Owners of medium-sized gardens want their grass kept short without walking behind a machine. We sell garden tools online and need a robotic lawn mower that works alone inside a buried boundary wire and returns to its dock to charge. The dock is designed alongside it and gives 21 V DC at up to 2 A through two contact pins, met nose first.

It lives outdoors all season, in rain, sun and wet clippings, among children, pets and garden furniture. It must notice when it touches something and when somebody lifts it. Anyone must be able to stop it with one push from above.

It travels by parcel carrier and some will come back, so worn or scuffed parts must be replaceable and a returned mower fit to send out again. The owner changes the battery at home with an ordinary hand tool.

The maker is a garden-machinery firm with its own assembly, machining, sheet-metal and plastics shops. It buys from the usual foundries, forges, extruders, rubber, powder-metal, spring and electronics suppliers.

| Target or limit | Value |
|---|---|
| Volume | 20,000 a year |
| Cutting width | 240 mm |
| Cutter speed | 2,300 rpm |
| Cutting height, adjustable | at least 25 to 50 mm |
| Supply | 18 V, 60 W mean draw, 1.5 h a charge |
| Lawn | 1,500 m², cut about every two days, working 16 h a day |
| Slope | 20° |
| Size, length × width × height | at most 800 × 620 × 300 mm |
| Mass with battery | at most 15.5 kg |
| Blade path inside the outer edge | at least 110 mm |
| Blades at rest after a stop or lift | within 2 s |
| Protection | IPX4 |
| Battery change by the owner | within 10 min |
| Packed drop, every face | 600 mm, no damage |

# The design

**Covering the lawn and climbing the bank**

I start with the lawn. At 0.46 m/s a 240 mm cut sweeps 0.24 × 0.46 × 5,400 s = 596 m² in a 1.5 h charge. A 5 Ah pack refills at 2 A in about 3 h, so 16 h holds 3.6 cycles. Two days give some 4,200 m², or 2.8 passes over 1,500 m². Random paths then reach about 1 − e^−2.8 = 94 % of it, and I don't need a wider cutter or a faster machine.

The slope sizes the drive. I allow 13.7 kg. At 20° gravity asks for 46 N, and rolling in grass, at a tenth of the weight, about 13 N. Two wheels of 105 mm radius share that: 59 × 0.105 / 2 = 3.1 N m each.

Four driven wheels would grip better but need two more motors, seals and gearboxes. I choose two driven rear wheels that also steer by their difference in speed, with two free casters under the nose. The casters swivel within 86 mm of their pivots, which leaves about 14 mm to the blade circle. Their stems are 7.94 mm stainless rod. With the whole weight on one, 134 N at 44 mm gives 5.9 N m and 120 MPa.

Each wheel has a 35 W brushless motor of 0.08 N m at 4,000 rpm. Three planetary stages of 1 + 51/15 = 4.4 make 85:1, and at 70 % efficiency 4.8 N m reaches the wheel. Two stages would give only about 1.2 N m. All stages share module 0.7 gears with 15, 18 and 51 teeth. At a peak of 8 N m the last sun carries about 115 N per mesh, or 115 / (7 × 0.7 × 0.29) = 81 MPa at the tooth root. That is too much for acetal, so the gears are sintered steel, pressed to shape.

A coaxial gearbox also leaves the middle free. The motors end 75 mm from the centreline, and the 116 mm wide battery in its bay fits low between them. The wheel shaft is 12 mm stainless steel in two 6001 bearings. Twice the mower's weight on one wheel, 270 N at 30 mm from the outer bearing, bends it to 48 MPa.

**A shell that feels, over a box that stays dry**

One rigid body with switches in its bumper would feel the nose but not a lift, and every opening would lead to the electronics. I separate the jobs. A closed chassis carries the works, and a loose shell floats over it on four sprung columns. A column's plunger rises when the shell is lifted, and two magnets under the roof move when it is pushed sideways. Hall switches read them all through the chassis wall, so no sensor needs a hole.

The shell can move 8.5 mm sideways before it meets its stops. I estimate 7.5 N/mm for the four springs together, still to be measured.

The shell is injection moulded, which 20,000 a year justifies: ASA above for sun, and a 4.1 mm polypropylene skirt below that can give. An EPDM bumper is pegged to the nose. Skirt, cover, roof and guard are separate screwed pieces, so a scuffed one can be changed on a returned mower.

The chassis halves are 3 mm glass-filled PA6. They close on a 4 mm foam ring squeezed by 1.3 mm, with 14 screws round the rim.

**Cutting**

A rigid steel bar of 240 × 40 × 2 mm would hold about 21 J at 2,300 rpm, all of it behind the edge. I use three loose blades of about 2.6 g on a moulded disc. Each carries under 1 J and folds back when it hits a stone. Their pivots lie at 94 mm radius and their tips at 120 mm, which makes the 240 mm cut. Rotation holds each blade out with about 15 N.

The 80 W motor drives the disc directly, since 2,300 rpm is its own speed. A belt would add a bearing and a wearing part. A dished plate under the disc turns freely on its own bearing, so it can rest on the turf.

For height I could raise the whole chassis on its wheels, but that moves four supports. I move only the cutter. Its motor cup slides on two 8 mm rods, and an M10 × 1.5 screw lifts it from 20 to 60 mm at 3 mm/s. I allow 17 N for the cup with its motor and disc, which hang 92 mm ahead of the rods. Its bushes are 32 mm apart, so they press with 49 N each way and drag about 15 N. The height drive is rated for 50 N, against 32 N of weight and drag, plus the bellows' pull, which is to be measured. The screw's lead angle of 3° holds the height without power. A rubber bellows closes the gap between cup and chassis.

**Letting the battery out**

A battery inside the sealed chassis would make the owner pull off the shell and undo the main seal. I give it a bay that opens downward, with a hatch, a foam seal and six M4 screws in brass inserts. The owner switches off, turns the mower over, removes the hatch with a 2.5 mm hex key, draws the pack by its socket block and pulls two plugs.

**Wiring and stopping**

The main board stands across the rear wall. Motor cables run to it directly, the blade motor's with slack for 40 mm of travel. One 20-core ribbon joins the chassis halves. Pickup coils in the nose and on the main board sense the boundary wire. The dock's current enters by two bronze strips and a sealed M12 plug.

The stop paddle, an open lid or a lifted column clears a latch that cuts all drives and shorts their windings. The disc with its blades has about 0.0011 kg m², so stopping from 241 rad/s in 2 s needs 0.13 N m on average. The motor is rated for 0.3, but shorted it brakes less as it slows.

**Building and opening it**

Gearmotors, casters and cutter are built on the bench. The cutter goes into the lower chassis from above, the gearmotors from the sides. Boards follow, then the upper chassis with its columns. Wheels and disc go on next. The shell snaps onto the four balls, and paddle, lid and battery come last. A blade hangs on one screw, a wheel on one nut under its cap.

**Against the brief**

- **Volume:** the processes suit 20,000 a year.
- **Cut and cutter speed:** met, 240 mm and 2,300 rpm.
- **Cutting height:** met, 20 to 60 mm for 25 to 50 mm.
- **Supply:** 18 V met. 90 Wh / 60 W = 1.5 h, with nothing spare. A diode in the charging path also stops the pack a little short of full, so 1.5 h is missed. The run time is to be tested, and thick grass will shorten it. A 5.5 Ah pack of the same size must replace the 5 Ah one, at a higher price: 18 × 5.5 / 60 = 1.65 h when full, so 91 % of a charge is enough. Whether the diode lets in that much must be measured; if not, a MOSFET must do its work. Its 99 Wh stay below the 100 Wh above which a parcel counts as fully regulated dangerous goods. Runs and charges grow alike, so the lawn sum holds.
- **Lawn:** 94 % in two days on paper, at 2.8 passes; turns, docking and corners are to be tested.
- **Slope:** torque met, 4.8 against 3.1 N m. Grip on wet grass is to be tested, since it needs a friction of about 0.7 at the level share of weight. Wet grass seldom gives rubber that much, so slip is likely. The tread needs lugs that bite deeper, found by pull tests on a wet bank; they will mark the lawn more.
- **Size:** met, 700 × 560 × 270 mm of 800 × 620 × 300 mm.
- **Mass:** met, 13.7 of 15.5 kg.
- **Blade path:** met, about 128 mm inside the edge at the flanks, and about 119 mm with the shell pushed over; 110 mm is asked.
- **Blade stop:** to be tested; past 2 s the disc needs its own brake.
- **Touch, lift and stop:** one push on the paddle clears the latch. The force of a touch that trips the sensors is to be measured. A lift by the tail handle raises the chassis and no column. Only the tilt sensor can notice it, and that must allow for 20° banks: the handle needs its own switch on the latch.
- **IPX4:** to be tested.
- **Battery change:** to be tested with owners, since the six hatch screws are fitted with thread lock, which must give way to a nylon patch.
- **Packed drop:** to be tested. The balls let go at 60 to 110 N each, so about 8 g can pull the 3 kg shell off. The carton must hold shell and chassis together.

Some weak spots stay open. There is no mechanical brake, so a stopped mower can creep on a steep bank: a shorted motor resists only while it turns. How fast it creeps at 20° is to be measured. To hold it there, the wheel motors need spring-applied brakes. At full speed the chassis brings 1.1 J into a collision and the column springs take 0.27 J, so buffer and bumper get a real knock. Its force must be measured; a softer bumper or lower speed would cut it. The paddle and the charge plug must come off before the shell does. Each charging strip has its screw in the middle, so the dock's pins must land beside it, which its designers must confirm.

The model that follows has none of these changes yet; treads, pack, hatch screws, handle and wheel brakes must all be settled before release.

design.py (build123d, millimetres) builds the pieces and their assembly, and ends with product, the parts list, where each made piece names the folder of its shop programs. Its other words: bodies: what moves as one, the first standing still; joins: how the copies of a body hold; joints: a tree, each at 0 in the pose drawn; stops: copies that meet at the end of a range; loops: pins that close a linkage; couples: gears, screws, belts and cables; rolls: how it runs on the floor; springs: their two ends; cables: drawn only; order: each copy with the way it comes from, and how far; show: about six seconds of the product at work; along: threaded on before the wire is fixed; slings: cloth or cord fast to two bodies; yearly: how many are made in a year; spec: the ratings, loads, sizes and flows of such a product; turn: leaves its place by turning; drives: what moves each axis; tools: tool points with their payload; tolerances: datums, sizes and fits that matter, by piece. Part 1 of 4:

FILE: design.py
"""Robotic lawn mower, 18 V, 240 mm cut. Origin on the ground under the rear axle; x forward, y to the left, z up."""
import math
from functools import cache

from build123d import *


SIDES = (-1, 1)

# ---- Shell. Each row is one station on the left side, from the middle of the tail round to the middle of the nose.
SKIRT_WALL, COVER_WALL, SHELL_WALL, SEAM_GAP, HEM_Z, BELT_Z, LEDGE = 4.1, 3.8, 3, 0.3, 40, 121, 11
SKIRT_ROWS = [  # hem (x, y), waist, shoulder, seam
    ((-169, 0), (-165, 0, 178), (-145, 0, 211), (-133, 0, 222)),
    ((-169, 50), (-165, 50, 178), (-145, 50, 211), (-133, 50, 222)),
    ((-169, 140), (-165, 138, 178), (-145, 135, 212), (-133, 130, 224)),
    ((-168, 208), (-164, 205, 178), (-145, 197, 217), (-132, 188, 230)),
    ((-156, 257), (-152, 253, 178), (-129, 241, 225), (-118, 230, 239)),
    ((-109, 280), (-108, 276, 178), (-93, 263, 232), (-88, 252, 245)),
    ((-50, 280), (-50, 277, 178), (-50, 269, 232), (-49, 259, 245)),
    ((10, 280), (10, 277, 178), (8, 271, 232), (11, 261, 246)),
    ((62, 280), (64, 277, 165), (70, 271, 226), (78, 261, 239)),
    ((95, 280), (98, 277, 135), (101, 271, 197), (112, 261, 209)),
    ((135, 279), (138, 276, 102), (144, 270, 154), (156, 259, 169)),
    ((172, 277), (176, 274, 76), (182, 269, 114), (196, 256, 129)),
    ((198, 269), (200, 267, 72), (203, 263, 97), (215, 249, 108)),
    ((218, 251), (219, 249, 72), (221, 246, 103), (230, 236, 119)),
    ((246, 242), (246, 241, 72), (246, 239, 106), (248, 230, BELT_Z)),
    ((310, 240), (310, 239, 72), (310, 237, 106), (311, 229, BELT_Z)),
    ((390, 238), (390, 237, 72), (389, 235, 106), (386, 227, BELT_Z)),
    ((447, 226), (446, 225, 72), (445, 223, 106), (441, 215, BELT_Z)),
    ((484, 182), (483, 181, 72), (481, 180, 106), (474, 175, BELT_Z)),
    ((494, 120), (493, 120, 72), (490, 119, 106), (483, 117, BELT_Z)),
    ((498, 50), (497, 50, 72), (494, 50, 106), (487, 50, BELT_Z)),
    ((498, 0), (497, 0, 72), (494, 0, 106), (487, 0, BELT_Z))]
COVER_ROWS = [  # upper edge, how far its blend runs, crown, foot of the roof
    ((-124, 0, 231), 6, (-111, 0, 234), (-98, 0, 235)),
    ((-124, 48, 231), 6, (-111, 42, 234), (-98, 30, 235)),
    ((-124, 125, 233), 6, (-109, 103, 235), (-96, 72, 235)),
    ((-122, 181, 240), 7, (-97, 140, 243), (-85, 100, 235)),
    ((-107, 219, 250), 8, (-80, 168, 255), (-66, 110, 235)),
    ((-82, 241, 259), 9, (-58, 178, 265), (-45, 113, 235)),
    ((-45, 248, 260), 9, (-30, 180, 266), (-20, 115, 235)),
    ((12, 250, 259), 9, (15, 182, 265), (20, 117, 234)),
    ((82, 247, 256), 10, (76, 182, 262), (72, 119, 233)),
    ((122, 241, 246), 14, (118, 178, 252), (116, 120, 231)),
    ((154, 230, 235), 16, (152, 173, 239), (152, 120, 229)),
    ((178, 219, 223), 18, (178, 168, 230), (178, 120, 228)),
    ((192, 212, 215), 19, (195, 165, 226), (196, 120, 228)),
    ((205, 206, 211), 20, (212, 163, 224), (214, 120, 228)),
    ((230, 206, 208), 22, (238, 162, 224), (240, 120, 228)),
    ((300, 208, 202), 26, (300, 160, 226), (300, 119, 230)),
    ((382, 210, 184), 18, (372, 152, 211), (366, 106, 217)),
    ((435, 203, 175), 7, (414, 138, 201), (404, 82, 209)),
    ((469, 167, 171), 5, (444, 110, 193), (423, 56, 205)),
    ((479, 113, 171), 5, (455, 74, 191), (428, 32, 204)),
    ((484, 48, 171), 5, (459, 32, 191), (429, 13, 204)),
    ((484, 0, 171), 5, (459, 0, 191), (429, 0, 204))]
ROOF_ROWS = [  # shoulder, crown, edge of the window round the console
    ((-90, 0, 244), (-66, 0, 246), (-41, 0, 245)),
    ((-90, 28, 244), (-66, 24, 246), (-41, 20, 245)),
    ((-88, 66, 244), (-65, 58, 246), (-41, 56, 245)),
    ((-78, 91, 245), (-60, 83, 246), (-41, 77, 245)),
    ((-62, 100, 245), (-48, 90, 246), (-36, 80, 245)),
    ((-43, 103, 245), (-31, 92, 246), (-18, 80, 245)),
    ((-20, 104, 245), (-10, 92, 246), (0, 80, 245)),
    ((20, 106, 245), (22, 93, 246), (25, 80, 245)),
    ((72, 107, 244), (72, 94, 245), (72, 80, 244)),
    ((116, 108, 244), (114, 94, 244), (112, 80, 243)),
    ((152, 108, 243), (148, 94, 244), (143, 80, 243)),
    ((178, 108, 243), (172, 94, 244), (165, 80, 242)),
    ((196, 108, 243), (189, 94, 244), (182, 80, 242)),
    ((214, 108, 244), (206, 94, 244), (197, 80, 241)),
    ((240, 108, 245), (228, 94, 244), (212, 80, 240)),
    ((302, 107, 249), (272, 88, 243), (224, 78, 238)),
    ((362, 95, 236), (305, 74, 243), (225, 62, 237)),
    ((396, 74, 225), (324, 57, 243), (225, 46, 237)),
    ((411, 50, 218), (331, 39, 243), (225, 32, 237)),
    ((415, 28, 217), (333, 23, 243), (225, 18, 237)),
    ((416, 12, 217), (333, 10, 243), (225, 8, 237)),
    ((416, 0, 217), (333, 0, 243), (225, 0, 237))]
ROOF_BLEND = (4, 3)  # how far the shoulder's blend runs, outside and inside
ROOF_FLANGE, COVER_LIP = 9, (4, 0.6)  # the band along the cover's seam: its height, and how far it stands out
ARCH_Z, ARCH_BEVEL = 174, (2.4, 7)  # the lip's bevel: deep, wide
ARCH = [(-200, 20), (116, 20), (0, ARCH_Z, 42), (-200, ARCH_Z)]  # side view of the wheel arch
GUARD_PLAN = [(-85, 272), (-142, 256, 40), (-161, 205, 90)]  # left half of the rear guard, at its top
GUARD_Z, GUARD_LEAN = 52, 7
GUARD_EDGE = [(-116, GUARD_Z - 5), (-113, 150, 40), (-94, ARCH_Z + 5)]
FOOT_X, FOOT_Z = -188, (86, 153)
FOOT_ROOT, FOOT_TIP = (-130, 172, 252, 22), (184, 228, 16)  # (x), inner y, outer y, height
BUMPER_END, BUMPER_OUT = [(347, 35), (385, 110)], (6, 14)
BUMPER_PEGS, WING_PEG_X, PEG_Z, PEG_D = (-135, -45, 45, 135), 385, 74, 8
BUFFER, BUFFER_Z = (448, 28), 98  # meets the tub's nose when the shell has floated back 9
GUARD_SCREWS = [(-152, s * y) for s in SIDES for y in (80, 170)]
CORNER_SCREWS, CORNER_Z, CORNER_LENGTH = [(-108, s * 253) for s in SIDES], 199, 38  # ahead of that row, so that the guard can't hinge about it
GRIP_WINDOW = (-64, 64, 104, 152, 14)
TAB_T = 4
COVER_SCREWS = [(-50, 236, 244.8), (5, 238, 245.2), (280, 193, 176), (385, 192, 166)]  # x, y, height of the seat
TAIL_SCREWS = [(-111, 60, 221.5)]
ROOF_SCREWS, ROOF_REACH = [(-50, 92, 233.5), (110, 99, 231), (270, 98, 228.5), (376, 70, 212.5)], (15, 17, 17, 22)
PORT_Y, PORT_TOP, PORT_X, PORT_SCREW, PORT_LUG_Z = 58, 160, (465, 487), (462, 46), 117.5  # charging port
PORT_LEAN = 3
STRIP_Y, STRIP_Z, STRIP, STRIP_T = 22, 141, (30, 16), 0.76
STRIP_TAB, TAB_DETENT, TAB_LEAD_IN = (4.75, 12), (1.4, 3.2), 0.8  # with its nickel, a tab 4.8 x 0.8 to IEC 61210
STRIP_BEND = 3 * STRIP_T
SPADE_Y = STRIP_Y + STRIP[0] / 2 + STRIP_BEND + STRIP_T / 2
BUMP_MAGNETS, BUMP_GAP, GUSSET = [(400, 0, 166), (-60, 0, 218)], 4, (32, 180)  # under nose and tail of the roof
BUMP_TUBE, STOP_RING, RING_SLOT = (13, 64), (29, 2.8, 16), 10  # diameter at the root, length; bore, wall, height

# ---- Lid and stop paddle
CONSOLE_Z, CONSOLE_X, CONSOLE_Y = 246, (-26, 213), 64
LID_X, LID_Y, LID_Z, LID_WALL, LID_DRAFT = (-33, 188), 70, 247, 2.5, 12
LID_CROWN = [(-40, 261), (135, 268.5), (280, 262)]
LID_PIN, LID_OPEN, LID_REST, LID_MAGNET_AT = (-22, 251.5), 105, (176, 48), (168, -33)  # open, its tail meets the console's back 12 under the pin
PADDLE_X, PADDLE_TIP = (189.5, 274), 44
PADDLE_CROWN = [(180, 268), (235, 262), (280, 254)]
PADDLE_UNDER = [(206, 245), (208, 257.7), (280, 250.5)]
PADDLE_PIN, PADDLE_SWING, PADDLE_SPRING, PADDLE_MAGNET_X = (197, 255), 8, (207, 260), 168
HINGE_D, HINGE_LENGTH, HINGE_THREAD, HINGE_PILOT, HINGE_LUG, RETURN_SPRING = 4, 16, 8, 3.3, 3.5, (7, 0.9)
SMALL_MAGNET, SHELL_MAGNET, STOP_MAGNET, CATCH_GAP = (6, 3), (8, 4), (10, 5), 1.5

# ---- Drive wheels; along the axle, sizes count outward from the middle of the machine
WHEEL_R = 105
TRACK, WHEEL_W = 460, 40
RIM_R, DRUM_R, TYRE_R, DISH_Y, RIM_Y, SPOKE_Y = 79, 93, 97, 238, 251, 254
SPOKES, SPOKE_PHASE, SPOKE_W, SPOKE_OFFSET, SPOKE_ROOT, LUGS = 5, 180, 10, 11, 29.5, 24
SPOKE_TIP, SPOKE_DRAFT, SPOKE_WALL, BRIDGE_X, BRIDGE_Y = 64.5, 4, 2.6, 57, 248.5
CAP_R, CAP_FACE_R, CAP_Y, CAP_LEG_R, CAP_LEG_W, CAP_BARB = 29, 18, 272, 37.5, 5, 0.9
HUB_Y, HUB_PRESS, DRIVE_WASHER, WHEEL_WASHER = (218, 246.5), 0.04, (22, 1.9), (8.4, 24, 2)
HUB_SPRING = (8.2, 20, 1, 1.15)  # bore, outside, thickness, height as fitted: 1.55 free, it presses with 1.3 kN

# ---- Thread-forming screws: diameter, length, pilot hole, clearance hole, boss
SMALL, MEDIUM, LARGE = (2.9, 9.5, 2.3, 3.2, 6), (4.2, 13, 3.3, 4.6, 8.6), (4.8, 16, 3.8, 5.3, 10)
LAND = 7.5  # the longest bore that is moulded without draft
PRESS, GLUE_GAP = 0.08, 0.06  # on the diameter of a seat

# ---- Inside radii of the mouldings: between walls, between thin walls, at the roots of ribs and bosses, and in grooves
CORNER_R, THIN_R, ROOT_R, GROOVE_R = 1.5, 1.25, 0.8, 0.5

# ---- Chassis
WALL, TUB_DRAFT, SUMP_Z, FLOOR_Z, JOINT_Z, FLANGE_Z = 3, 1.5, 52, 84, 154, 147
TUB_HALF = [(440, 80, 25), (345, 80, 16), (325, 165, 24), (-108, 165, 30)]
SUMP_STEP = (62, 72)
GROOVE, FLANGE, SEAL_H, SEAL_SQUEEZE, SEAL_PLAY = (0, 5, 4), 7, 4, 1.3, 0.6  # the seal's groove: inner and outer wall from the tub's outline, depth
RIM_SCREWS = [(440.5, 80.5), (346, 123), (230, 176), (145, 176), (56, 176), (-56, 176), (-119, 105)]
SHELF_Z, HUMP_Z, HUMP = 162, 214, (-96, 258, -94, 94, 26)
HOLDER_X, HOLDER_Y, HOLDER_T = -95, 106, 2.5
HOLDER_SLOT = (HOLDER_X - 1.6, HOLDER_X + HOLDER_T + 1.6)
MAIN_BOARD, MAIN_X, MAIN_Z, MAIN_HOLES, PCB = (196, 88), -85, 108, [(x, y) for x in (-93, 0, 93) for y in (-39, 39)], 1.6
LOOP_BOARD, LOOP_AT, LOOP_HOLES = (84, 44), (356, 0, 96), [(-37, 0), (37, 0)]
HALL_BOARD, HALL_HOLES = (44, 18), [(-18, 0), (18, 0)]
PANEL_BOARD, PANEL_AT, PANEL_HOLES = (160, 90), (98, 0, 235), [(x, y) for x in (-75, 60) for y in (-40, 40)]
DISPLAY, DISPLAY_X, DISPLAY_PINS, KEYPAD, KEYPAD_T, TAIL_SLOT = (36, 68), 50, 14, (17, 156, -55, 55, 6), 0.8, (147, 150, -8, 8)
SWITCH_AT, SWITCH_HOLE, VENT_AT, VENT_SCREW = (2, 0), (12.9, 19.2), (-62, -50), 18
INLET_AT, INLET_FRONT, INLET_BACK, INLET_FLAT, INLET_HEX = (418, 0), (12, 1, 10), (16, 1.5, 10), 15, (19, 4)  # M12 socket to IEC 61076-2-101; its threads: size, pitch, length
PLUG_DROP, PLUG_REACH = 26, 30  # of the angled plug's lead, from the tub's floor and the socket's axis
HALL_PLUG, LOOP_PLUG, PANEL_PLUG, TAIL_PLUG = (8.8, 0), (0, 13), (-73, 0), (74.8, -22)  # the sockets, each on its own board
MAIN_PLUGS = {"right wheel": (-70, 32.75), "blade": (-27, 32.75), "battery": (37, 33), "thermistor": (51, 33), "left wheel": (66, 32.75), "charge": (43, 8),
              "height": (-26, -36), "panel": (0, -29), "home": (58, -36), "loop": (70, -36)}
PANEL_PLUGS = {"column 3": (-68, 29), "column 1": (-57, 29), "tail": (-46, 29), "column 4": (-68, -29), "column 2": (-57, -29), "nose": (-46, -29), "switch": (-57, -14)}
LOOP_LEAD, BLADE_LEAD, CHARGE_LEAD, LEAD_PAIR = (165, 80, 104), (100, -72, 150), (265, 85, 143), 1.6  # where the tub's forks hold the cables
TOP_FORKS, TOP_LANES, TOP_Z = (-35, 130, 190), (70, 76), 202  # and those of the upper chassis
RIBBON_PINS = ("SWITCH", "GND", "+3V3", "+3V3", "NOSE", "TAIL", "GND", "GND", "LIFT1", "LIFT2", "LIFT3", "LIFT4", "LID", "GND", "STOP1", "GND", "STOP2", "GND", "TX", "RX")
HANDLE_X, HANDLE_Y, HANDLE_W, HANDLE_Z = -151, 74, 17, 130
HANDLE_SCREWS = [(-123, s * y) for s in SIDES for y in (53, 64)]

# ---- Battery, in a bay that opens downward and is shut by a hatch
BATTERY, BATTERY_R, BATTERY_Z, BATTERY_PLAY = (74, 116, 58), 4, 58, 0.3
PACK_MOUTH = 1.5  # by how much the bay's mouth is wider all round; its draft leaves 0.3 at the ceiling
BATTERY_PAD, PAD_SQUEEZE = (60, 20, 6), 2
PACK_SOCKET, PACK_SOCKET_AT = (9, 16, 26), (10, 1)  # on the pack's rear face: depth, length, height; the y of its mouth, and its height over the pack's foot
PLUG_ROOM, PACK_GUIDE_Y, LEAD_SLOT = 19, 50, (-48, -36, 21, 45, 2)  # behind the pack, for its leads and a finger; the slot in the ceiling passes an XT60 plug
HATCH_RIM, HATCH_LUG, HATCH_SPIGOT, HATCH_RIB_Y, HATCH_SCREW_Y = 8, 5.5, 2.2, 36, 38  # the rim counts from the outside of the bay's wall
HATCH_SCREW, HATCH_HOLE, HATCH_INSERT, HATCH_BOSS = (4, 10), 4.5, 6, (10.5, 11)

# ---- Wheel drives: three greased planetary stages, each in its own ring gear
MODULE, SUN, PLANET, RING, PLANETS, STAGES, BACKLASH = 0.7, 15, 18, 51, 3, 3, 0.08
STAGE_RATIO = 1 + RING / SUN
ORBIT = MODULE * (SUN + PLANET) / 2
GEAR_W, CARRIER_T, CARRIER_D, END_PLAY, PLANET_PIN, CENTRE_PIN = 7, 5, 31, 0.2, (4, 12), (3, 30)
PIN_PRESS = (0.03, 0.02)  # by which the holes of planet pins and centre pin are reamed under size
STAGE = GEAR_W + CARRIER_T + 2 * END_PLAY
RING_Y, RING_D, TIE_R, TIE_EAR, TIE_HOLE = (170 - STAGES * STAGE, 170), 46, 25, 4, 3.4
RING_SPIGOT, SPIGOT_PLAY = (41, 1, 10), 0.08  # diameter, height, taper; play on the diameter
MOTOR_Y, MOTOR, MOTOR_PILOT, MOTOR_SHAFT, MOTOR_SCREW_R = RING_Y[0] - 8, (42, 50), 16, (4, 3.5), 13
COLLAR_Y, SPIGOT_D, COLLAR_D, BRACKET, BRACKET_T, BRACKET_SCREW, O_RING = 178, 59, 68, 74, 4, 30, (62, 1.5)
NOSE_Y, NOSE_D, SHAFT_BEARING, BEARING_Y, LIP_SEAL = 213, 36, (12, 28, 8), (173, 196), (30, 7)  # 6001 bearings
SHAFT_D, SHAFT_FLATS, SHAFT_Y, SHAFT_COLLAR, SHAFT_THREAD, CLIP = 12, 9, (165, 261), (15.5, 169.5), 8, (11.5, 1.1)  # groove to DIN 471
SHAFT_RELIEF, CENTRE_HOLE = (6.2, HUB_Y[1] - 1, 2.5), 12  # the shaft's step lies inside the hub, so the nut's whole force goes through the hub
FLATS_Y, KEYED_HOLE = HUB_Y[0] - DRIVE_WASHER[1], (SHAFT_D + 0.1, SHAFT_FLATS + 0.1)

# ---- Casters
CASTER_AT, CASTER_R, CASTER_W, TRAIL, BAY_R, BAY_Z = (385, 120), 55, 30, 30, 91, 128
ROD_D = 7.938  # 5/16 in bright bar for the 8 mm bearings
ROD_BEND, STEM_TOP, STEM_KNEE, STEM_OUT, STEM_END = 10, 173, 118, 32, -20
SMALL_BEARING, SWIVEL_Z, TOWER_D, CASTER_SCREW_R = (8, 22, 7), (138, 160), 28, 30  # 608 bearings

# ---- Cutter; heights count from the blades
DISC_X, CUT, CUT_RANGE = 200, 40, (20, 60)
BLADE, BLADE_T, BLADE_EYE, BLADE_HOLE, BLADE_BEVEL, PIVOT_R = (35, 18), 0.61, 9, 6.4, 20, 94
PIVOT_HEAD, PIVOT_SHOULDER, PIVOT_THREAD, PIVOT_SOCKET, PIVOT_BLANK = (11, 3), (6, 1.1), (4, 7), (3, 2), 3.55
PIVOT_INSERT, INSERT_HEAD, PIVOT_BOSS = (6.3, 7), (8, 1), 12.5
DISC_R, DISC_Z, DISC_HAT, DISC_SCREW_R = 105, 1, (48, 84, 20), 17
HUB_D, HUB_BOSS, HUB_PILOT, HUB_Z, HUB_HOLE, SET_SCREW_Z = 44, 22, 15, (5, 12, 23, 30, 43), 4.5, 35
SKID_R, SKID_T, SKID_DISH, SKID_SCREW_R, SKID_HOLE = 86, 1.21, (30, 76, 8), 20, 19
CUP_Z, CUP_D, ARM_Z, CUP_TOP = 45, 76, 128, 140
BLADE_MOTOR, BLADE_SHAFT, BLADE_PILOT, BLADE_SCREW_R = (57, 60), (8, 7.5, 28), 18, 19
BLADE_REACH, SHAFT_TAP = CUP_Z + 3 - BLADE_SHAFT[2], (4, 10)
MOTOR_SEAL = (46, 1.5)
WELL_R, DECK_Z, DECK_HOLE_R, DECK_SCREW_R = 72, 137, 55, 63
BELLOWS_R, BELLOWS_FOLDS, BELLOWS_WALL, BELLOWS_FLANGE, CUFF_Z = (43, 53), 3, 1.2, 1.6, (48, 57)
BEAD_R, BEAD_SQUEEZE = (56.3, 57.8), 0.35

# ---- Cutting height
LIFT_X, GUIDE_Y, GUIDE, GUIDE_Z, BUSH, TUBE_Z = 108, 28, (8, 120), 88, (12, 10), 98
LEAD, LEAD_Z, JOURNAL, JOURNAL_FLAT, NUT, NUT_Z = (10, 1.5), (91, 100, 207.6, 221), 6, 5, (14, 18, 16, 2), 122
TOWER, TOWER_Z, TOWER_FOOT = (58, 154, -49, 49, 8), 211, 97
TOWER_OPENINGS = [[(124, 90), (128, 170), (146, 205), (190, 205), (190, 90)], [(30, 90), (30, 136), (67, 136), (70, 90)]]  # for the cutter's arm and the motor's cable
TOWER_SCREWS = [(x, s * 57) for s in SIDES for x in (84, 116)]
LEAD_RUN_OUT, LEAD_FLAT_Z = 136, TOWER_Z + 0.3
LIFT_MODULE, LIFT_PINION, LIFT_GEAR, LIFT_GEAR_Z = 1, 20, 40, (214, 220)
LIFT_MOTOR_X = LIFT_X - LIFT_MODULE * (LIFT_PINION + LIFT_GEAR) / 2
LIFT_MOTOR, LIFT_SHAFT, LIFT_MOTOR_SCREW = (25, 62), (4, 3.5), 8.5
GEAR_COVER_SCREWS, GEAR_COVER_TOP, HOME_AT = [(80, s * 27) for s in SIDES], 224, (132, 37, 213)

# ---- Columns that carry the shell; heights count from the chassis' shelf
COLUMNS = [(x, s * 128) for x in (268, -66) for s in SIDES]
FLOAT, LIFT = 8.5, 10
POCKET_D, POCKET_Z, PLUNGER_D, PLUNGER_FOOT, COLUMN_SCREW = 22, -22, 11.3, (20, 3), 20
BEND_Z, SPIGOT, BALL_Z, BALL_D, BALL_NECK, SOCKET_THROAT, SOCKET_LIP, SOCKET_SCREW = (11, 38), 7.5, 48, 13, 7.4, 11.2, 4.5, 15
COIL_R, COIL_WIRE, COIL_PITCH, COIL_TURNS = 5.5, 2.2, 3, 8
SPIGOT_R, COIL_GRIP, COIL_PLAY = 5.1, 0.03, 0.05  # the thread's crest; by how much its root widens the coil, and the play of its flanks
PRELOAD_SPRING, NECK_D, HEAD_COLLAR, BOOT_STRETCH = (18.4, 1), 18, 16, 0.055
NECK_Z, BEAD_TOP, NECK_RIDGE, NECK_TIP = (3, 10), 6, 21, 16  # the boot's bead lies under the ridge
BOOT_WALL, BOOT_LIP, BOOT_CREST, BOOT_FOLDS, BOOT_FOLD_Z = 1, 9, 26.4, 4, (11, 35)
COLUMN_SEAL, BALL_FLAT = (24, 1.5), 0.6


# ---- Sketches and plain features
def winding(corners):
    return math.copysign(1, sum(a[0] * b[1] - b[0] * a[1] for a, b in zip(corners, corners[1:] + corners[:1])))


def grown(corners, by, z=0.0):
    """The corners (x, y) or (x, y, radius) of a polygon that is grown all round: each as its point and its radius."""
    points, hand, moved = [Vector(c[0], c[1], z) for c in corners], winding(corners), []
    for k, (corner, point) in enumerate(zip(corners, points)):
        a, b = (point - points[k - 1]).normalized(), (points[(k + 1) % len(points)] - point).normalized()
        r = max(corner[2] + by * hand * math.copysign(1, a.cross(b).Z), 0.3) if len(corner) > 2 and corner[2] else 0
        moved.append((point + Vector(a.Y + b.Y, -a.X - b.X) * (by * hand / (1 + a.dot(b))), r))
    return moved


def outline(corners, z=0.0, grow=0.0):
    """A polygon at height z with rounded corners, grown all round by grow."""
    points, marks = [Vector(c[0], c[1], z) for c in corners], []
    for k, (point, r) in enumerate(grown(corners, grow, z)):
        a, b = (points[k] - points[k - 1]).normalized(), (points[(k + 1) % len(points)] - points[k]).normalized()
        half = math.acos(max(-1, min(1, a.dot(b)))) / 2
        marks.append((point - a * r * math.tan(half), point + (b - a).normalized() * r * (1 / math.cos(half) - 1), point + b * r * math.tan(half)) if r else (point,))
    edges = []
    for mark, following in zip(marks, marks[1:] + marks[:1]):
        if len(mark) == 3:
            edges.append(Edge.make_three_point_arc(*mark))
        if (following[0] - mark[-1]).length > 1e-5:
            edges.append(Edge.make_line(mark[-1], following[0]))
    face = Face(Wire(edges))
    return face if winding(corners) > 0 else -face


def section(corners, y=0.0, grow=0.0):
    """The same in side view: corners are (x, z), or (radius, z) for a revolve."""
    return Plane.XZ * outline(corners, -y, grow)


def oblong(x0, x1, y0, y1, r=0):
    return [(x0, y0, r), (x1, y0, r), (x1, y1, r), (x0, y1, r)]


def both_sides(half):
    """A symmetric outline from its left half, which is listed from front to back."""
    return [*half, *[(c[0], -c[1], *c[2:]) for c in reversed(half) if c[1]]]


def slope(degrees):
    return math.tan(math.radians(degrees))


def polar(r, degrees):
    return r * math.cos(math.radians(degrees)), r * math.sin(math.radians(degrees))


def drafted(corners, z0, z1, draft=1.0, grow=0.0):
    """The outline at z0, drawn to z1 with its walls leaning in by draft."""
    return Solid.make_loft([outline(corners, z0, grow).outer_wire(), outline(corners, z1, grow - abs(z1 - z0) * slope(draft)).outer_wire()], ruled=True)


def across(corners, y0, y1, grow=0.0):
    """A side view drawn from y0 to y1."""
    return Solid.extrude(section(corners, y0, grow), (0, y1 - y0, 0))


def post(d, z0, z1, draft=1.0, at=(0, 0)):
    """A boss or a cored hole: d across at z0, narrowing toward z1."""
    place = Plane((*at, z0), x_dir=(1, 0, 0), z_dir=(0, 0, math.copysign(1, z1 - z0)))
    if not draft:
        return Solid.make_cylinder(d / 2, abs(z1 - z0), place)
    return Solid.make_cone(d / 2, d / 2 - abs(z1 - z0) * slope(draft), abs(z1 - z0), place)


def seat_bore(d, mouth, floor, at=(0, 0), draft=0.8):
    """A moulded seat: it grips over the land next to its floor, and opens toward its mouth."""
    land = floor - math.copysign(LAND, floor - mouth)
    return [post(d, land, floor, 0, at), post(d, land, mouth, -draft, at)]


def pin(d, start, end):
    way = Vector(end) - Vector(start)
    return Solid.make_cylinder(d / 2, way.length, Plane(start, z_dir=way))


def rib(a, b, z0, z1, root=2.0, draft=0.5):
    """A rib from a to b in plan that stands on z0 and ends at z1."""
    along, rise = Vector(b[0] - a[0], b[1] - a[1]), Vector(0, 0, z1 - z0)
    side, lean = along.cross(rise).normalized(), rise.length * slope(draft)
    foot = Plane(Vector(a[0], a[1], z0) - side * (root / 2), x_dir=along, z_dir=side)
    return Solid.make_wedge(along.length, rise.length, root, lean, lean, along.length - lean, root - lean, foot)


def crowned(points, floor, width, drop=0.0):
    """All that lies under an arc through three points of the side view."""
    arc = [Vector(x, -width, z - drop) for x, z in points]
    feet = [Vector(p.X, p.Y, floor) for p in (arc[2], arc[0])]
    return Solid.extrude(Face(Wire([Edge.make_three_point_arc(*arc), Edge.make_line(arc[2], feet[0]), Edge.make_line(*feet), Edge.make_line(feet[1], arc[0])])), (0, 2 * width, 0))


def sharp_edges(part, way, keep=lambda edge: True):
    """The edges of a part's inside corners (way 1) or outside corners (way -1), of 25 degrees or more."""
    sides = {}
    for face in part.faces():
        for edge in face.edges():
            sides.setdefault(edge, []).append((face, edge))
    found = ShapeList()
    for (a, edge), (b, _) in (pair for pair in sides.values() if len(pair) == 2):
        if keep(edge) and way * b.normal_at(edge @ 0.5).cross(a.normal_at(edge @ 0.5)).dot(edge % 0.5) > math.sin(math.radians(25)):
            found.append(edge)
    return found


def inside_corners(part, keep=lambda edge: True):
    return sharp_edges(part, 1, keep)


def outside_corners(part, keep=lambda edge: True):
    return sharp_edges(part, -1, keep)


def level(*heights):
    """Picks the edges that lie level at one of these heights."""
    return lambda edge: any(all(abs((edge @ t).Z - z) < 0.01 for t in (0, 0.4, 1)) for z in heights)


def domed(solid, z, r):
    """A body or a pocket with the edges of its end at height z rounded."""
    return solid.fillet(r, solid.edges().filter_by(level(z)))


# ---- Sculpted skins: a ring is the control polygon of one feature line, and skins are lofted from ring to ring
def ring(rows, column, z=None):
    return [Vector(*row[column]) if z is None else Vector(*row[column][:2], z) for row in rows]


def raised(points, by):
    return [p + Vector(0, 0, by) for p in points]


def heading(points, k):
    if k in (0, len(points) - 1):
        return Vector(0, 1 if k == 0 else -1, 0)
    return ((points[k] - points[k - 1]).normalized() + (points[k + 1] - points[k]).normalized()).normalized()


def inset(points, by):
    """The ring drawn in, level."""
    return [p + heading(points, k).cross(Vector(0, 0, 1)).normalized() * by for k, p in enumerate(points)]


def lining(rings, wall):
    """The rings of the inner skin; the first stays level with the outer one."""
    inner = []
    for j, points in enumerate(rings):
        row = []
        for k, p in enumerate(points):
            normals = [heading(points, k).cross(b[k] - a[k]).normalized() for a, b in zip(rings[max(j - 1, 0):j + 1], rings[max(j - 1, 0) + 1:j + 2])]
            way = sum(normals, Vector()) if j else Vector(normals[0].X, normals[0].Y, 0)
            row.append(p + way * (wall / way.dot(normals[0])))
        inner.append(row)
    return inner


def blend(a, b, c, steps):
    """Rings along the parabola that leaves a toward b and arrives at c."""
    return [[p * (1 - t) ** 2 + q * (2 * t * (1 - t)) + r * t ** 2 for p, q, r in zip(a, b, c)] for t in (k / steps for k in range(steps + 1))]


def toward(a, b, lengths):
    return [p + (q - p).normalized() * length for p, q, length in zip(a, b, lengths)]


def rail(points, side):
    spans = len(points) - 3
    return Edge.make_bspline([(p.X, side * p.Y, p.Z) for p in points], [0, 0, 0, *range(spans + 1), spans, spans, spans], 3)


def hoop(*runs, caps=()):
    """A solid from runs of rings: each run is one smooth skin, and a ruled band leads from its last ring to the next run."""
    bands = [run for run in runs if len(run) > 1] + [[a[-1], b[0]] for a, b in zip(runs, runs[1:] + (() if caps else runs[:1])) if a[-1] is not b[0]]
    faces = [face for band in bands for side in SIDES for face in Shell.make_loft([Wire([rail(points, side)]) for points in band], ruled=len(band) == 2).faces()]
    solid = Solid(Shell(faces + [Face(Wire([rail(points, side) for side in SIDES])) for points in caps]))
    return solid.fix()


def skirt_rings():
    hem, waist, shoulder, seam = ring(SKIRT_ROWS, 0, HEM_Z), *(ring(SKIRT_ROWS, k) for k in (1, 2, 3))
    belly = [w + (w - h).normalized() * (0.3 * (s - w).length) for h, w, s in zip(hem, waist, shoulder)]
    return [hem, *blend(waist, belly, shoulder, 4), seam]


def cover_rings():
    seam, edge, crown, foot = raised(ring(SKIRT_ROWS, 3), SEAM_GAP), *(ring(COVER_ROWS, k) for k in (0, 2, 3))
    runs = [row[1] for row in COVER_ROWS]
    below, above = toward(edge, seam, runs), toward(edge, crown, runs)
    return [seam, *blend(below, edge, above, 4), *blend(above, crown, foot, 4)[1:]]


def roof_rings(wall=0.0):
    """The outer skin, or with wall the inner one, whose shoulder has a blend of its own."""
    lines = [raised(inset(ring(COVER_ROWS, 3), 0.5), SEAM_GAP), *(ring(ROOF_ROWS, k) for k in range(3))]
    foot, shoulder, crown, window = lining(lines, wall) if wall else lines
    below, above = (toward(shoulder, line, [ROOF_BLEND[bool(wall)]] * len(foot)) for line in (foot, crown))
    return [foot, *blend(below, shoulder, above, 4), *blend(above, crown, window, 4)[1:]]


def skirt_runs(rings):
    return [rings[0]], rings[1:6]


def dome_runs(rings):
    return [rings[0]], rings[1:6], rings[5:]


def back(runs):
    return [run[::-1] for run in runs[::-1]]


def gear(teeth, module, z=0.0, turn=0.0, thin=BACKLASH, tip=1.0, root=1.25):
    """An involute gear at 20 degrees, with a tooth at the angle turn; thin comes off each tooth."""
    pitch = module * teeth / 2
    base, top, low = pitch * math.cos(math.radians(20)), pitch + tip * module, pitch - root * module
    involute = lambda r: math.sqrt(max((r / base) ** 2 - 1, 0)) - math.acos(min(base / r, 1))
    half = lambda r: math.degrees((math.pi * module / 2 - thin) / (2 * pitch) + involute(pitch) - involute(r))
    start = max(base, low)
    flank = [start, (start + top) / 2, top]
    edges = []
    for k in range(teeth):
        at = lambda r, side, n=k: Vector(*polar(r, turn + 360 * n / teeth + side * half(r)), z)
        if start > low:
            edges.append(Edge.make_line(at(low, -1), at(start, -1)))
        edges += [Edge.make_three_point_arc(*(at(r, -1) for r in flank)), Edge.make_line(at(top, -1), at(top, 1)), Edge.make_three_point_arc(*(at(r, 1) for r in flank[::-1]))]
        if start > low:
            edges.append(Edge.make_line(at(start, 1), at(low, 1)))
        edges.append(Edge.make_line(at(low, 1), at(low, -1, k + 1)))
    return Face(Wire(edges))


def flatted(d, flats, z=0.0, both=True):
    """A round with two flats, flats across, or with one flat on +x."""
    r = d / 2
    x = flats / 2 if both else flats - r
    y = math.sqrt(r * r - x * x)
    if not both:
        return Face(Wire([Edge.make_line((x, -y, z), (x, y, z)), Edge.make_three_point_arc((x, y, z), (-r, 0, z), (x, -y, z))]))
    return Face(Wire([edge for s in SIDES for edge in (Edge.make_line((s * x, -s * y, z), (s * x, s * y, z)), Edge.make_three_point_arc((s * x, s * y, z), (0, s * r, z), (-s * x, s * y, z)))]))


def spaced(r, count, first=0):
    return [polar(r, first + 360 * k / count) for k in range(count)]


def shifted(points, at):
    return [(at[0] + x, at[1] + y) for x, y in points]


def seal_groove(size, face, way):
    """The groove for an O-ring in a face; it leaves the cord squeezed by 22%."""
    bore, cord = size
    return Solid.revolve(section(oblong(bore / 2 - 0.2, bore / 2 + cord + 0.4, *sorted((face, face + way * 0.78 * cord)))), 360, Axis.Z)


def magnet_pocket(size, mouth, way, at=(0, 0)):
    return post(size[0] + GLUE_GAP, mouth, mouth + way * size[1], 0, at)


def bosses(screw, points, root, seat):
    """Screw bosses from the height root to the height seat."""
    return [post(screw[4] + 2 * abs(seat - root) * slope(0.6), root, seat, 0.6, p[:2]) for p in points]


def pilots(screw, points, seat, end):
    return [post(screw[2] + 0.1, seat, end, 0.5, p[:2]) for p in points]


def clearances(screw, points, z0, z1):
    return [post(screw[3], z0, z1, 0, p[:2]) for p in points]


def height(body, x, y):
    """Where the top of a body lies over a point of the plan."""
    return max(point.Z for face in body.faces() for point, _ in face.find_intersection_points(Axis((x, y, 0), (0, 0, 1))))


def mirrored(points):
    return [(p[0], s * p[1], *p[2:]) for p in points for s in SIDES]


# ---- Shell
@cache
def skirt_room(wall):
    """All that lies inside the skirt at this depth under its skin."""
    rings = lining(skirt_rings(), wall)
    return hoop([raised(rings[0], -30)], *skirt_runs(rings), [rings[-1]], [ring([[tuple(p)] for p in rings[-1]], 0, 300)], caps=(raised(rings[0], -30), ring([[tuple(p)] for p in rings[-1]], 0, 300)))


@cache
def skirt_skin():
    outer = skirt_rings()
    inner = lining(outer, SKIRT_WALL)
    ledge = inset(outer[-1], LEDGE)
    under = [a + (b - a) * ((top.Z - SKIRT_WALL - a.Z) / (b.Z - a.Z)) for a, b, top in zip(inner[-2], inner[-1], outer[-1])]
    return hoop(*skirt_runs(outer), [outer[-1]], [ledge], [raised(inset(ledge, 0.3), 0.3 - SKIRT_WALL)], [under], *back(skirt_runs(inner)))


def peg_axes():
    """From outside, along each peg of the bumper: four in the nose and one in each wing."""
    return [Axis((530, y, PEG_Z), (-1, 0, 0)) for y in BUMPER_PEGS] + [Axis((WING_PEG_X, s * 310, PEG_Z), (0, -s, 0)) for s in SIDES]


def peg_seat(axis):
    return min((point for face in skirt_skin().faces() for point, _ in face.find_intersection_points(axis)), key=lambda point: (point - axis.position).length)


def skirt_tabs():
    """For each screw of the top cover: where it stands, the way to the ledge, and the height of the ledge there."""
    return [(p, (0, math.copysign(1, p[1])), BELT_Z - 0.6 if p[0] > DISC_X else p[2]) for p in mirrored(COVER_SCREWS)] + [(p, (-1, 0), p[2]) for p in mirrored(TAIL_SCREWS)]


def tab_plan(p, way, reach=35):
    along, side = Vector(*way), Vector(way[1], -way[0])
    return [(*tuple(Vector(*p[:2]) + along * u + side * v)[:2], r) for u, v, r in ((-11, -11, 9), (-11, 11, 9), (reach, 15, 0), (reach, -15, 0))]


def arch_bevel():
    """A wedge that runs round the tail and down both arches, and bevels the skirt's edge."""
    (deep, wide), (foot, corner) = ARCH_BEVEL, (Vector(p[0], 0, p[1]) for p in ARCH[1:3])
    hem, waist, fall = SKIRT_ROWS[6][0][1], SKIRT_ROWS[6][1], (foot - corner).normalized()
    side = [corner - Vector(33, 0, 0), corner, corner + fall * 33, corner + fall * 100, foot]
    edge = ring(SKIRT_ROWS[:7], 1, ARCH_Z) + [p + Vector(0, hem + (waist[1] - hem) * (p.Z - HEM_Z) / (waist[2] - HEM_Z), 0) for p in side]
    top, slant = Vector(0, 0, 1), Vector(-fall.Z, 0, fall.X)
    ups = [top] * 8 + [(top + slant) / (1 + slant.Z)] + [slant] * 3
    outs = [q - p for p, q in zip(edge, inset(edge, -1))][:-1] + [Vector(0, 1, 0)]
    lines = [[p + out * a + up * b for p, out, up in zip(edge, outs, ups)] for a, b in ((-1.3 * deep, -0.3 * wide), (0.3 * deep, 1.3 * wide), (3 * deep, -0.3 * wide))]
    skins = [Face.make_surface_from_curves(rail(a, s), rail(b, s)) for a, b in zip(lines, lines[1:] + lines[:1]) for s in SIDES]
    return Solid(Shell(skins + [Face(Wire.make_polygon([(p[-1].X, s * p[-1].Y, p[-1].Z) for p in lines])) for s in SIDES])).fix()


def peg_holes():
    return [pin(PEG_D, peg_seat(axis) + axis.direction * 12, axis.position) for axis in peg_axes()]


def buffer_walls():
    x, y = BUFFER
    plan = oblong(x + 0.2, 520, 0.2 - y, y - 0.2, 5)
    return drafted(plan, PORT_LUG_Z + 0.2, BUFFER_Z) - drafted(plan, PORT_LUG_Z + 0.2, BUFFER_Z, -1, -SKIRT_WALL - 0.4)


@cache
def make_skirt():
    """Charcoal skirt with the wheel arches; its ledge and towers carry the top cover, and the buffer in its nose takes a collision to the tub."""
    room, tabs = skirt_room(SKIRT_WALL / 2), skirt_tabs()
    towers = [p for p, _, z in tabs if z < p[2]]
    with BuildPart() as skirt:
        add(skirt_skin())
        add(across(ARCH, -300, 300), mode=Mode.SUBTRACT)
        add(arch_bevel(), mode=Mode.SUBTRACT)
        add([drafted(tab_plan(p, way), z - TAB_T, z) & room for p, way, z in tabs])
        add([drafted(oblong(PORT_SCREW[0] - 6, 483, s * PORT_SCREW[1] - 8, s * PORT_SCREW[1] + 8, 3), PORT_LUG_Z, BELT_Z + SEAM_GAP) for s in SIDES])
        add([drafted(oblong(BUFFER[0], 483, -BUFFER[1], BUFFER[1], 5), PORT_LUG_Z, BELT_Z + SEAM_GAP), buffer_walls() & room])
        add([post(17, BELT_Z - 2, p[2], 1.2, p[:2]) for p in towers])
        add([boss & room for boss in bosses(MEDIUM, GUARD_SCREWS, 225, ARCH_Z) + bosses(MEDIUM, CORNER_SCREWS, 235, CORNER_Z)])
        add([post(12, BELT_Z - 5, p[2] - TAB_T, 1.2, p[:2]) for p in towers] + [hole & skirt_room(0.6 * SKIRT_WALL) for hole in pilots(MEDIUM, GUARD_SCREWS, ARCH_Z, 215) + pilots(MEDIUM, CORNER_SCREWS, CORNER_Z, 235)], mode=Mode.SUBTRACT)
        add([post(MEDIUM[3], p[2] - 5, p[2] + 1, 0, p[:2]) for p, _, _ in tabs] + clearances(SMALL, mirrored([PORT_SCREW]), 115, 125) + peg_holes(), mode=Mode.SUBTRACT)
    return skirt.part


@cache
def cover_room(wall):
    """All that lies under the top cover at this depth under its skin."""
    rings = lining(cover_rings(), wall)
    floor, lid = (ring([[tuple(p)] for p in points], 0, z) for points, z in ((rings[0], 90), (inset(cover_rings()[-1], ROOF_FLANGE - 2), 280)))
    return hoop([floor], *dome_runs(rings), [raised(inset(cover_rings()[-1], ROOF_FLANGE - 2), -wall)], [lid], caps=(floor, lid))


def cover_lip():
    """The rings of the band that stands out along the seam."""
    (seam, flank), (high, out) = cover_rings()[:2], COVER_LIP
    top, root = (toward(seam, flank, [length] * len(seam)) for length in (high, high + out))
    return [inset(seam, -out)], [inset(top, -out)], [root]


@cache
def cover_skin():
    outer = cover_rings()
    inner = lining(outer, COVER_WALL)
    inner[0] = [p + (q - p).normalized() * 2.2 for p, q in zip(*inner[:2])]
    flange = inset(outer[-1], ROOF_FLANGE)
    return hoop(*cover_lip(), *dome_runs(outer)[1:], [flange], [raised(inset(flange, 0.3), -COVER_WALL)], *back(dome_runs(inner)))


def socket_screws():
    return [(x + s * SOCKET_SCREW, y) for x, y in COLUMNS for s in SIDES]


def roof_tabs():
    """A lug from the cover's flange to each screw of the roof."""
    return [drafted(oblong(x - 8, x + 8, *sorted((y - math.copysign(8, y), y + math.copysign(reach, y))), 5), z - 3.6, z) for (x, y, z), reach in zip(mirrored(ROOF_SCREWS), (r for r in ROOF_REACH for _ in SIDES))]


def port_notch(grow=0.0):
    return drafted(oblong(PORT_X[0], 520, -PORT_Y - 1, PORT_Y + 1), BELT_Z - 5, PORT_TOP + 0.3 + grow, PORT_LEAN, grow)


@cache
def make_top_cover():
    """Teal cover: fenders, flanks and nose in one skin."""
    room = cover_room(COVER_WALL / 2)
    seats = mirrored(COVER_SCREWS + TAIL_SCREWS)
    socket_z = SHELF_Z + BALL_Z
    with BuildPart() as cover:
        add(cover_skin())
        add(port_notch(), mode=Mode.SUBTRACT)
        add([bosses(MEDIUM, [p], p[2] + 36, p[2])[0] & room for p in seats] + [boss & room for boss in bosses(MEDIUM, socket_screws(), 255, socket_z)])
        add(roof_tabs())
        add([pilots(MEDIUM, [p], p[2], height(room, *p[:2]) - 0.8)[0] for p in seats + [(*p, socket_z) for p in socket_screws()]], mode=Mode.SUBTRACT)
        add([post(SMALL[3], z - 5, z + 1, 0, (x, y)) for x, y, z in mirrored(ROOF_SCREWS)], mode=Mode.SUBTRACT)
    return cover.part


@cache
def roof_room(wall):
    """All that lies under the roof at this depth under its skin."""
    rings = lining(roof_rings(), wall)
    floor, lid = (ring([[tuple(p)] for p in points], 0, z) for points, z in ((rings[0], 150), (inset(rings[-1], -1.5), 270)))
    return hoop([floor], *dome_runs([*rings[:-1], inset(rings[-1], -1.5)]), [lid], caps=(floor, lid))


@cache
def make_roof():
    """Black roof with the window for the console; a tube under its nose and one under its tail carry the collision magnets and stop the shell sideways."""
    outer, room = roof_rings(), roof_room(SHELL_WALL / 2)
    inner = roof_rings(SHELL_WALL)
    inner[-1] = raised(inset(outer[-1], -0.3), -SHELL_WALL)
    x, (reach, low), (tube, long) = BUMP_MAGNETS[0][0], GUSSET, BUMP_TUBE
    gusset = rib((x, -reach), (x, reach), 220, low, 2.4) & along_x([(-reach, 220), (-reach, 205), (-5, low), (5, low), (reach, 205), (reach, 220)], x - 3, x + 3, 0)
    with BuildPart() as roof:
        add(hoop(*dome_runs(outer), *back(dome_runs(inner))))
        add([bosses(SMALL, [p], p[2] + 25, p[2])[0] & room for p in mirrored(ROOF_SCREWS)] + [post(tube, p[2] + long, p[2], 0.6, p[:2]) & room for p in BUMP_MAGNETS] + [gusset & room])
        fillet(inside_corners(roof.part), ROOT_R)
        add([pilots(SMALL, [p], p[2], height(room, *p[:2]) - 1)[0] for p in mirrored(ROOF_SCREWS)], mode=Mode.SUBTRACT)
        for x, y, z in BUMP_MAGNETS:
            end = height(room, x, y) - 2
            add([magnet_pocket(SHELL_MAGNET, z, 1, (x, y)), domed(post(7.2, z + SHELL_MAGNET[1], end, 0.6, (x, y)), end, THIN_R)], mode=Mode.SUBTRACT)
    return roof.part


def guard_body(wall=0.0, past=0.0):
    lean = lambda by: both_sides([(c[0] - by * (k > 0), *c[1:]) for k, c in enumerate(GUARD_PLAN)])
    return Solid.make_loft([outline(lean(GUARD_LEAN), GUARD_Z - past, -wall).outer_wire(), outline(lean(0), ARCH_Z + past, -wall).outer_wire()], ruled=True)


def along_x(corners, x0, x1, draft=1.0, grow=0.0):
    """An outline in (y, z) at x0, drawn to x1 with its walls leaning in."""
    return Plane.YZ * drafted(corners, x0, x1, draft, grow)


def guard_feet(wall=0.0):
    root_x, root_in, root_out, root_high = FOOT_ROOT
    tip_in, tip_out, tip_high = FOOT_TIP
    cut = lambda x, y0, y1, z, high: (Plane.YZ * outline(oblong(y0, y1, z - high / 2, z + high / 2, 4), x, -wall)).outer_wire()
    return [Solid.make_loft([cut(root_x + bool(wall), *sorted((s * root_in, s * root_out)), z, root_high), cut(FOOT_X + wall, *sorted((s * tip_in, s * tip_out)), z, tip_high)], ruled=True) for s in SIDES for z in FOOT_Z]

@cache
def make_rear_guard():
    """Guard behind the wheels, with four feet to stand the mower on and a window to reach the handle."""
    lugs = [across([(-160, ARCH_Z), (x + 8, ARCH_Z), (x + 8, ARCH_Z - 2.92), (-160, ARCH_Z - 3.14)], y - 9, y + 9) & along_x(oblong(y - 9, y + 9, 160, 180), -161, -130) for x, y in GUARD_SCREWS]
    shelves = [across([(-160, ARCH_Z), (x + 7, ARCH_Z), (x + 7, ARCH_Z - 3), (-160, ARCH_Z - 3.55)], -300, 300) & along_x(oblong(*sorted((y - math.copysign(9, y), math.copysign(280, y))), 160, 180), -161, -90) & guard_body(1, 1)
               for x, y in CORNER_SCREWS]
    with BuildPart() as guard:
        add([guard_body(), *guard_feet()])
        fillet(inside_corners(guard.part), CORNER_R)
        add([guard_body(SHELL_WALL, 1), *guard_feet(SHELL_WALL)], mode=Mode.SUBTRACT)
        fillet(inside_corners(guard.part), ROOT_R)
        extrude(section([*GUARD_EDGE, (0, GUARD_EDGE[-1][1]), (0, GUARD_EDGE[0][1])]), 300, both=True, mode=Mode.SUBTRACT)
        add(along_x(oblong(*GRIP_WINDOW), -175, -150, 3), mode=Mode.SUBTRACT)
        add(lugs + shelves + [post(MEDIUM[4] + 2, ARCH_Z - 1, CORNER_Z, 1, p) for p in CORNER_SCREWS])
        fillet(inside_corners(guard.part), ROOT_R)
        add(clearances(MEDIUM, GUARD_SCREWS, ARCH_Z - 5, ARCH_Z + 1) + [post(MEDIUM[3], ARCH_Z - 5, CORNER_Z, -0.6, p) for p in CORNER_SCREWS], mode=Mode.SUBTRACT)
    return guard.part


def bumper_rings():
    hem, waist, shoulder = ring(SKIRT_ROWS, 0, HEM_Z), ring(SKIRT_ROWS, 1), ring(SKIRT_ROWS, 2)
    front = [max(0.45, min(1, (p.X - 300) / 190)) for p in hem]
    out = lambda points, by: [p + (q - p) * f for p, q, f in zip(points, inset(points, -by), front)]
    top = raised(shoulder, -1)
    return [inset(hem, -0.15), out(hem, BUMPER_OUT[1]), raised(out(shoulder, BUMPER_OUT[0] + 2), -7), inset(top, -2), inset(top, -0.5), inset(waist, -0.15)]


@cache
def make_bumper():
    """Rubber band round the nose; six barbed pegs hold it in the skirt."""
    pegs = []
    for axis in peg_axes():
        clear = SKIRT_WALL + 0.4 + (abs(axis.position.Y) / 80 if axis.direction.X else 0.6)
        with BuildPart(Plane.XY) as peg:
            revolve(section([(0, -3), (PEG_D / 2, -3), (PEG_D / 2, clear), (PEG_D / 2 + 0.8, clear), (PEG_D / 2 - 1, clear + 5), (0, clear + 5)]))
        pegs.append(Plane(peg_seat(axis), z_dir=axis.direction) * peg.part)
    with BuildPart() as bumper:
        add(hoop(*([points] for points in bumper_rings())))
        extrude(section([*BUMPER_END, (600, 110), (600, 35)]), 300, both=True, mode=Mode.INTERSECT)
        add(pegs)
    return bumper.part


@cache
def make_charging_port():
    """Pocket in the nose that takes the dock's two contact pins."""
    back_x, front_x = PORT_X
    floor = BELT_Z + SEAM_GAP
    front = lambda low: [(s * (PORT_Y - (z - floor) * slope(PORT_LEAN)), z, 4) for s, z in ((-1, low), (1, low), (1, PORT_TOP), (-1, PORT_TOP))]
    with BuildPart() as port:
        add(Plane.YZ * domed(drafted(front(floor - 4.5), front_x, back_x), back_x, 3.5))
        add([along_x(oblong(s * PORT_SCREW[1] - 3.3, s * PORT_SCREW[1] + 3.3, floor - 4, floor + 9, 2), back_x + 1, PORT_SCREW[0] - 3.3) for s in SIDES])
        add([Plane.YZ * boss for boss in bosses(SMALL, [(s * STRIP_Y, STRIP_Z) for s in SIDES], back_x + 1, back_x - 8)])
        fillet(inside_corners(port.part, lambda e: abs(e.center().Y) < STRIP_Y + SMALL[4]), ROOT_R)
        split(bisect_by=Plane.XY.offset(floor))
        fillet(inside_corners(port.part), ROOT_R)
        add(Plane.YZ * domed(drafted(front(floor), front_x + 0.01, back_x + 2.5, 1, -2.5), back_x + 2.5, 1), mode=Mode.SUBTRACT)
        add([Plane.YZ * hole for hole in pilots(SMALL, [(s * STRIP_Y, STRIP_Z) for s in SIDES], back_x + 2.5, back_x - 7.2)], mode=Mode.SUBTRACT)
        add([along_x(oblong(*sorted((s * (STRIP_Y + STRIP[0] / 2), s * (SPADE_Y + 2))), STRIP_Z - 3, STRIP_Z + 3), back_x + 3, back_x - 1) for s in SIDES], mode=Mode.SUBTRACT)
        add(pilots(SMALL, mirrored([PORT_SCREW]), floor, floor + 7.4), mode=Mode.SUBTRACT)
    return port.part


@cache
def make_charging_strip():
    """Contact plate with a spade, which passes through the back of the port; the spade's tip is bevelled in plan only"""
    (length, width), (tab_w, tab_l), (detent, back), t, r = STRIP, STRIP_TAB, TAB_DETENT, STRIP_T, STRIP_BEND
    end = length / 2
    with BuildPart() as strip:
        extrude(outline(oblong(-end, end - 1.5, -width / 2, width / 2, 2)), t)
        add(across([(end - 2, 0), (end + r, 0, r), (end + r, -tab_l), (end + r + t, -tab_l), (end + r + t, t, r + t), (end - 2, t)], -tab_w / 2, tab_w / 2))
        chamfer(strip.faces().sort_by(Axis.Z)[0].edges().filter_by(Axis.X), TAB_LEAD_IN)
        add(pin(detent, (end, 0, back - tab_l), (end + 2 * r, 0, back - tab_l)), mode=Mode.SUBTRACT)
        Hole(SMALL[3] / 2)
    return strip.part


# ---- Lid and stop paddle
def crown_body(plan, crown, wall, keep):
    with BuildPart() as body:
        add(drafted(plan, LID_Z - bool(wall), 272, LID_DRAFT, -wall + bool(wall) * slope(LID_DRAFT)))
        add(crowned(crown, 240, 90, wall), mode=Mode.INTERSECT)
        fillet(body.faces().sort_by(Axis.Z)[-1].edges().filter_by(keep), 5 - wall)
    return body.part


def lid_body(wall=0.0):
    return crown_body(oblong(LID_X[0] - 5 - wall, LID_X[1] + 20, -LID_Y, LID_Y), LID_CROWN, wall, lambda e: abs(e.center().Y) > 20)


def hinge_holes(at, d, y0=CONSOLE_Y - 1, y1=LID_Y + 1):
    return [pin(d, (at[0], s * y0, at[1]), (at[0], s * y1, at[1])) for s in SIDES]


def cheeks(at):
    """Pads inside the side walls, which keep a flap from sliding along its pivots."""
    x, z = at
    return [drafted(oblong(x - 5, x + 5, *sorted((s * (CONSOLE_Y + 0.2), s * (LID_Y - 2)))), z + 12, z - 4, 0.6) for s in SIDES]


@cache
def make_lid():
    """Lid over the keypad; it hinges at its rear end and rests on two pegs. The magnet in one keeps it shut; that in the other works the lid's sensor, so nothing runs while it is open."""
    pegs = [(SMALL_MAGNET, LID_REST), (STOP_MAGNET, LID_MAGNET_AT)]
    with BuildPart() as lid:
        add(lid_body())
        add(lid_body(LID_WALL), mode=Mode.SUBTRACT)
        add(across([(LID_X[0], 275), (LID_X[0], LID_Z - 0.5, 6), (LID_X[1], LID_Z - 0.5), (LID_X[1] - 0.5, 275)], -80, 80), mode=Mode.INTERSECT)
        add([part & lid_body(1) for part in cheeks(LID_PIN)] + [post(magnet[0] + 3.6, 269, CONSOLE_Z, 0.8, at) & crowned(LID_CROWN, 240, 90, 1) for magnet, at in pegs])
        fillet(inside_corners(lid.part, lambda e: e.center().X > 0), THIN_R)
        for magnet, at in pegs:
            add([magnet_pocket(magnet, CONSOLE_Z, 1, at), domed(post(magnet[0] - 0.6, CONSOLE_Z + magnet[1], 265, 1, at), 265, THIN_R)], mode=Mode.SUBTRACT)
        add(hinge_holes(LID_PIN, HINGE_D + 0.2), mode=Mode.SUBTRACT)
    return lid.part


def paddle_body(wall=0.0):
    plan = both_sides([(PADDLE_X[1] + 1, PADDLE_TIP, 18), (215, LID_Y, 40), (PADDLE_X[0] - 8, LID_Y)])
    with BuildPart() as body:
        add(drafted(plan, LID_Z - bool(wall), 272, LID_DRAFT, -wall + bool(wall) * slope(LID_DRAFT)))
        add(crowned(PADDLE_CROWN, 240, 90, wall), mode=Mode.INTERSECT)
        add(across([(PADDLE_X[0] + wall, 240), (290, 240), (290, 275), (PADDLE_X[0] + wall + 0.6, 275)], -80, 80), mode=Mode.INTERSECT)
    return body.part


@cache
def make_stop_paddle():
    """Pressing the paddle lifts the magnet in its tail away from the two stop sensors."""
    spring_x, spring_z = PADDLE_SPRING
    tail, peg_z = (PADDLE_MAGNET_X, 0), CONSOLE_Z + (spring_x + 2 - PADDLE_PIN[0]) * slope(PADDLE_SWING) - 0.1
    with BuildPart() as paddle:
        add(paddle_body())
        chamfer(paddle.faces().sort_by(Axis.Z)[-1].edges().filter_by(lambda e: e.center().X > PADDLE_X[0] + 3), 1.2)
        add(paddle_body(LID_WALL), mode=Mode.SUBTRACT)
        add(post(7.4, spring_z + 4, spring_z, 1, (spring_x, 0)))
        fillet(inside_corners(paddle.part), THIN_R)
        extrude(section([*PADDLE_UNDER, (280, 245)]), 90, both=True, mode=Mode.SUBTRACT)
        add([part & paddle_body(1) for part in cheeks(PADDLE_PIN)] + [post(4.4, spring_z, peg_z, 1, (spring_x, 0))])
        add([drafted(oblong(tail[0], PADDLE_X[0] + 2, -6, 6), LID_Z, LID_Z + 3), post(STOP_MAGNET[0] + 4, CONSOLE_Z, CONSOLE_Z + STOP_MAGNET[1] + 2, 1, tail), rib((tail[0] + 6, 0), (PADDLE_X[0] + 1, 0), LID_Z + 2, LID_Z + 4.5)])
        add([magnet_pocket(STOP_MAGNET, CONSOLE_Z, 1, tail), *hinge_holes(PADDLE_PIN, HINGE_D + 0.2)], mode=Mode.SUBTRACT)
    return paddle.part


# ---- Chassis
TUB = both_sides(TUB_HALF)
CASTERS = mirrored([CASTER_AT])
DECK_PATTERN = spaced(DECK_SCREW_R, 6)
DECK_SCREWS = shifted(DECK_PATTERN, (DISC_X, 0))
BATTERY_TOP = BATTERY_Z + BATTERY[2]
PACK_CEILING = BATTERY_TOP + BATTERY_PAD[2] - PAD_SQUEEZE
PACK_BAY = oblong(-BATTERY[0] / 2 - PLUG_ROOM, BATTERY[0] / 2, -BATTERY[1] / 2, BATTERY[1] / 2, BATTERY_R)
PACK_WALL = PACK_MOUTH + WALL
HATCH_SCREWS = mirrored([(PACK_BAY[0][0] - PACK_WALL - HATCH_RIM - WALL, HATCH_SCREW_Y), (PACK_BAY[1][0] + PACK_WALL + HATCH_RIM + WALL, HATCH_SCREW_Y), (-PLUG_ROOM / 2, BATTERY[1] / 2 + PACK_WALL + HATCH_RIM + WALL)])
HALL_Z = SHELF_Z + POCKET_Z - 3  # the bare face of the boards under the columns
BUMP_BOARDS = [(x, y, z - BUMP_GAP - WALL - 1) for x, y, z in BUMP_MAGNETS]
VENT_SCREWS = shifted([(0, s * VENT_SCREW) for s in SIDES], VENT_AT)


def axle_frame(side):
    """Local z points outward along the axle."""
    return Location((0, 0, WHEEL_R), (0, 0, 90 + 90 * side)) * Location((0, 0, 0), (90, 0, 0))


@cache
def tub_body(wall=0.0, top=JOINT_Z):
    """The tub down to this depth under its outer skin: battery sump, raised floor over the disc, caster bays and the cutter's well."""
    floor = [(-130, SUMP_Z), (SUMP_STEP[0], SUMP_Z, 8), (SUMP_STEP[1], FLOOR_Z, 5), (460, FLOOR_Z), (460, 200), (-130, 200)]
    with BuildPart() as body:
        add(drafted(TUB, top, SUMP_Z - 5, TUB_DRAFT, -wall + (top - JOINT_Z) * slope(TUB_DRAFT)))
        add(across(floor, -200, 200, -wall), mode=Mode.INTERSECT)
        for at in CASTERS:
            add(Pos(*at) * Solid.revolve(section([(0, 70), (BAY_R + 2 + wall, 70), (BAY_R + wall, BAY_Z + wall, 5 + wall), (0, BAY_Z + wall)]), 360, Axis.Z), mode=Mode.SUBTRACT)
        add(domed(post(2 * (WELL_R + 2 - WALL + wall), FLOOR_Z - 5, DECK_Z - WALL + wall, 2, (DISC_X, 0)), DECK_Z - WALL + wall, CORNER_R + wall / 2), mode=Mode.SUBTRACT)
        fillet(outside_corners(body.part, lambda e: e.center().Z < top - 1), CORNER_R + WALL - wall)
    return body.part


def rim_band(inner, outer, z0, z1, plan=TUB, grow=0.0):
    """A wall that follows an outline, narrowing from z0 to z1."""
    return drafted(plan, z0, z1, 1, grow + outer) - drafted(plan, z0, z1, -1, grow + inner)


def pack_bay(wall=0.0):
    """The battery's bay, or with wall its outside."""
    return domed(drafted(PACK_BAY, SUMP_Z, PACK_CEILING + wall, 1, PACK_MOUTH + wall), PACK_CEILING + wall, CORNER_R + wall)
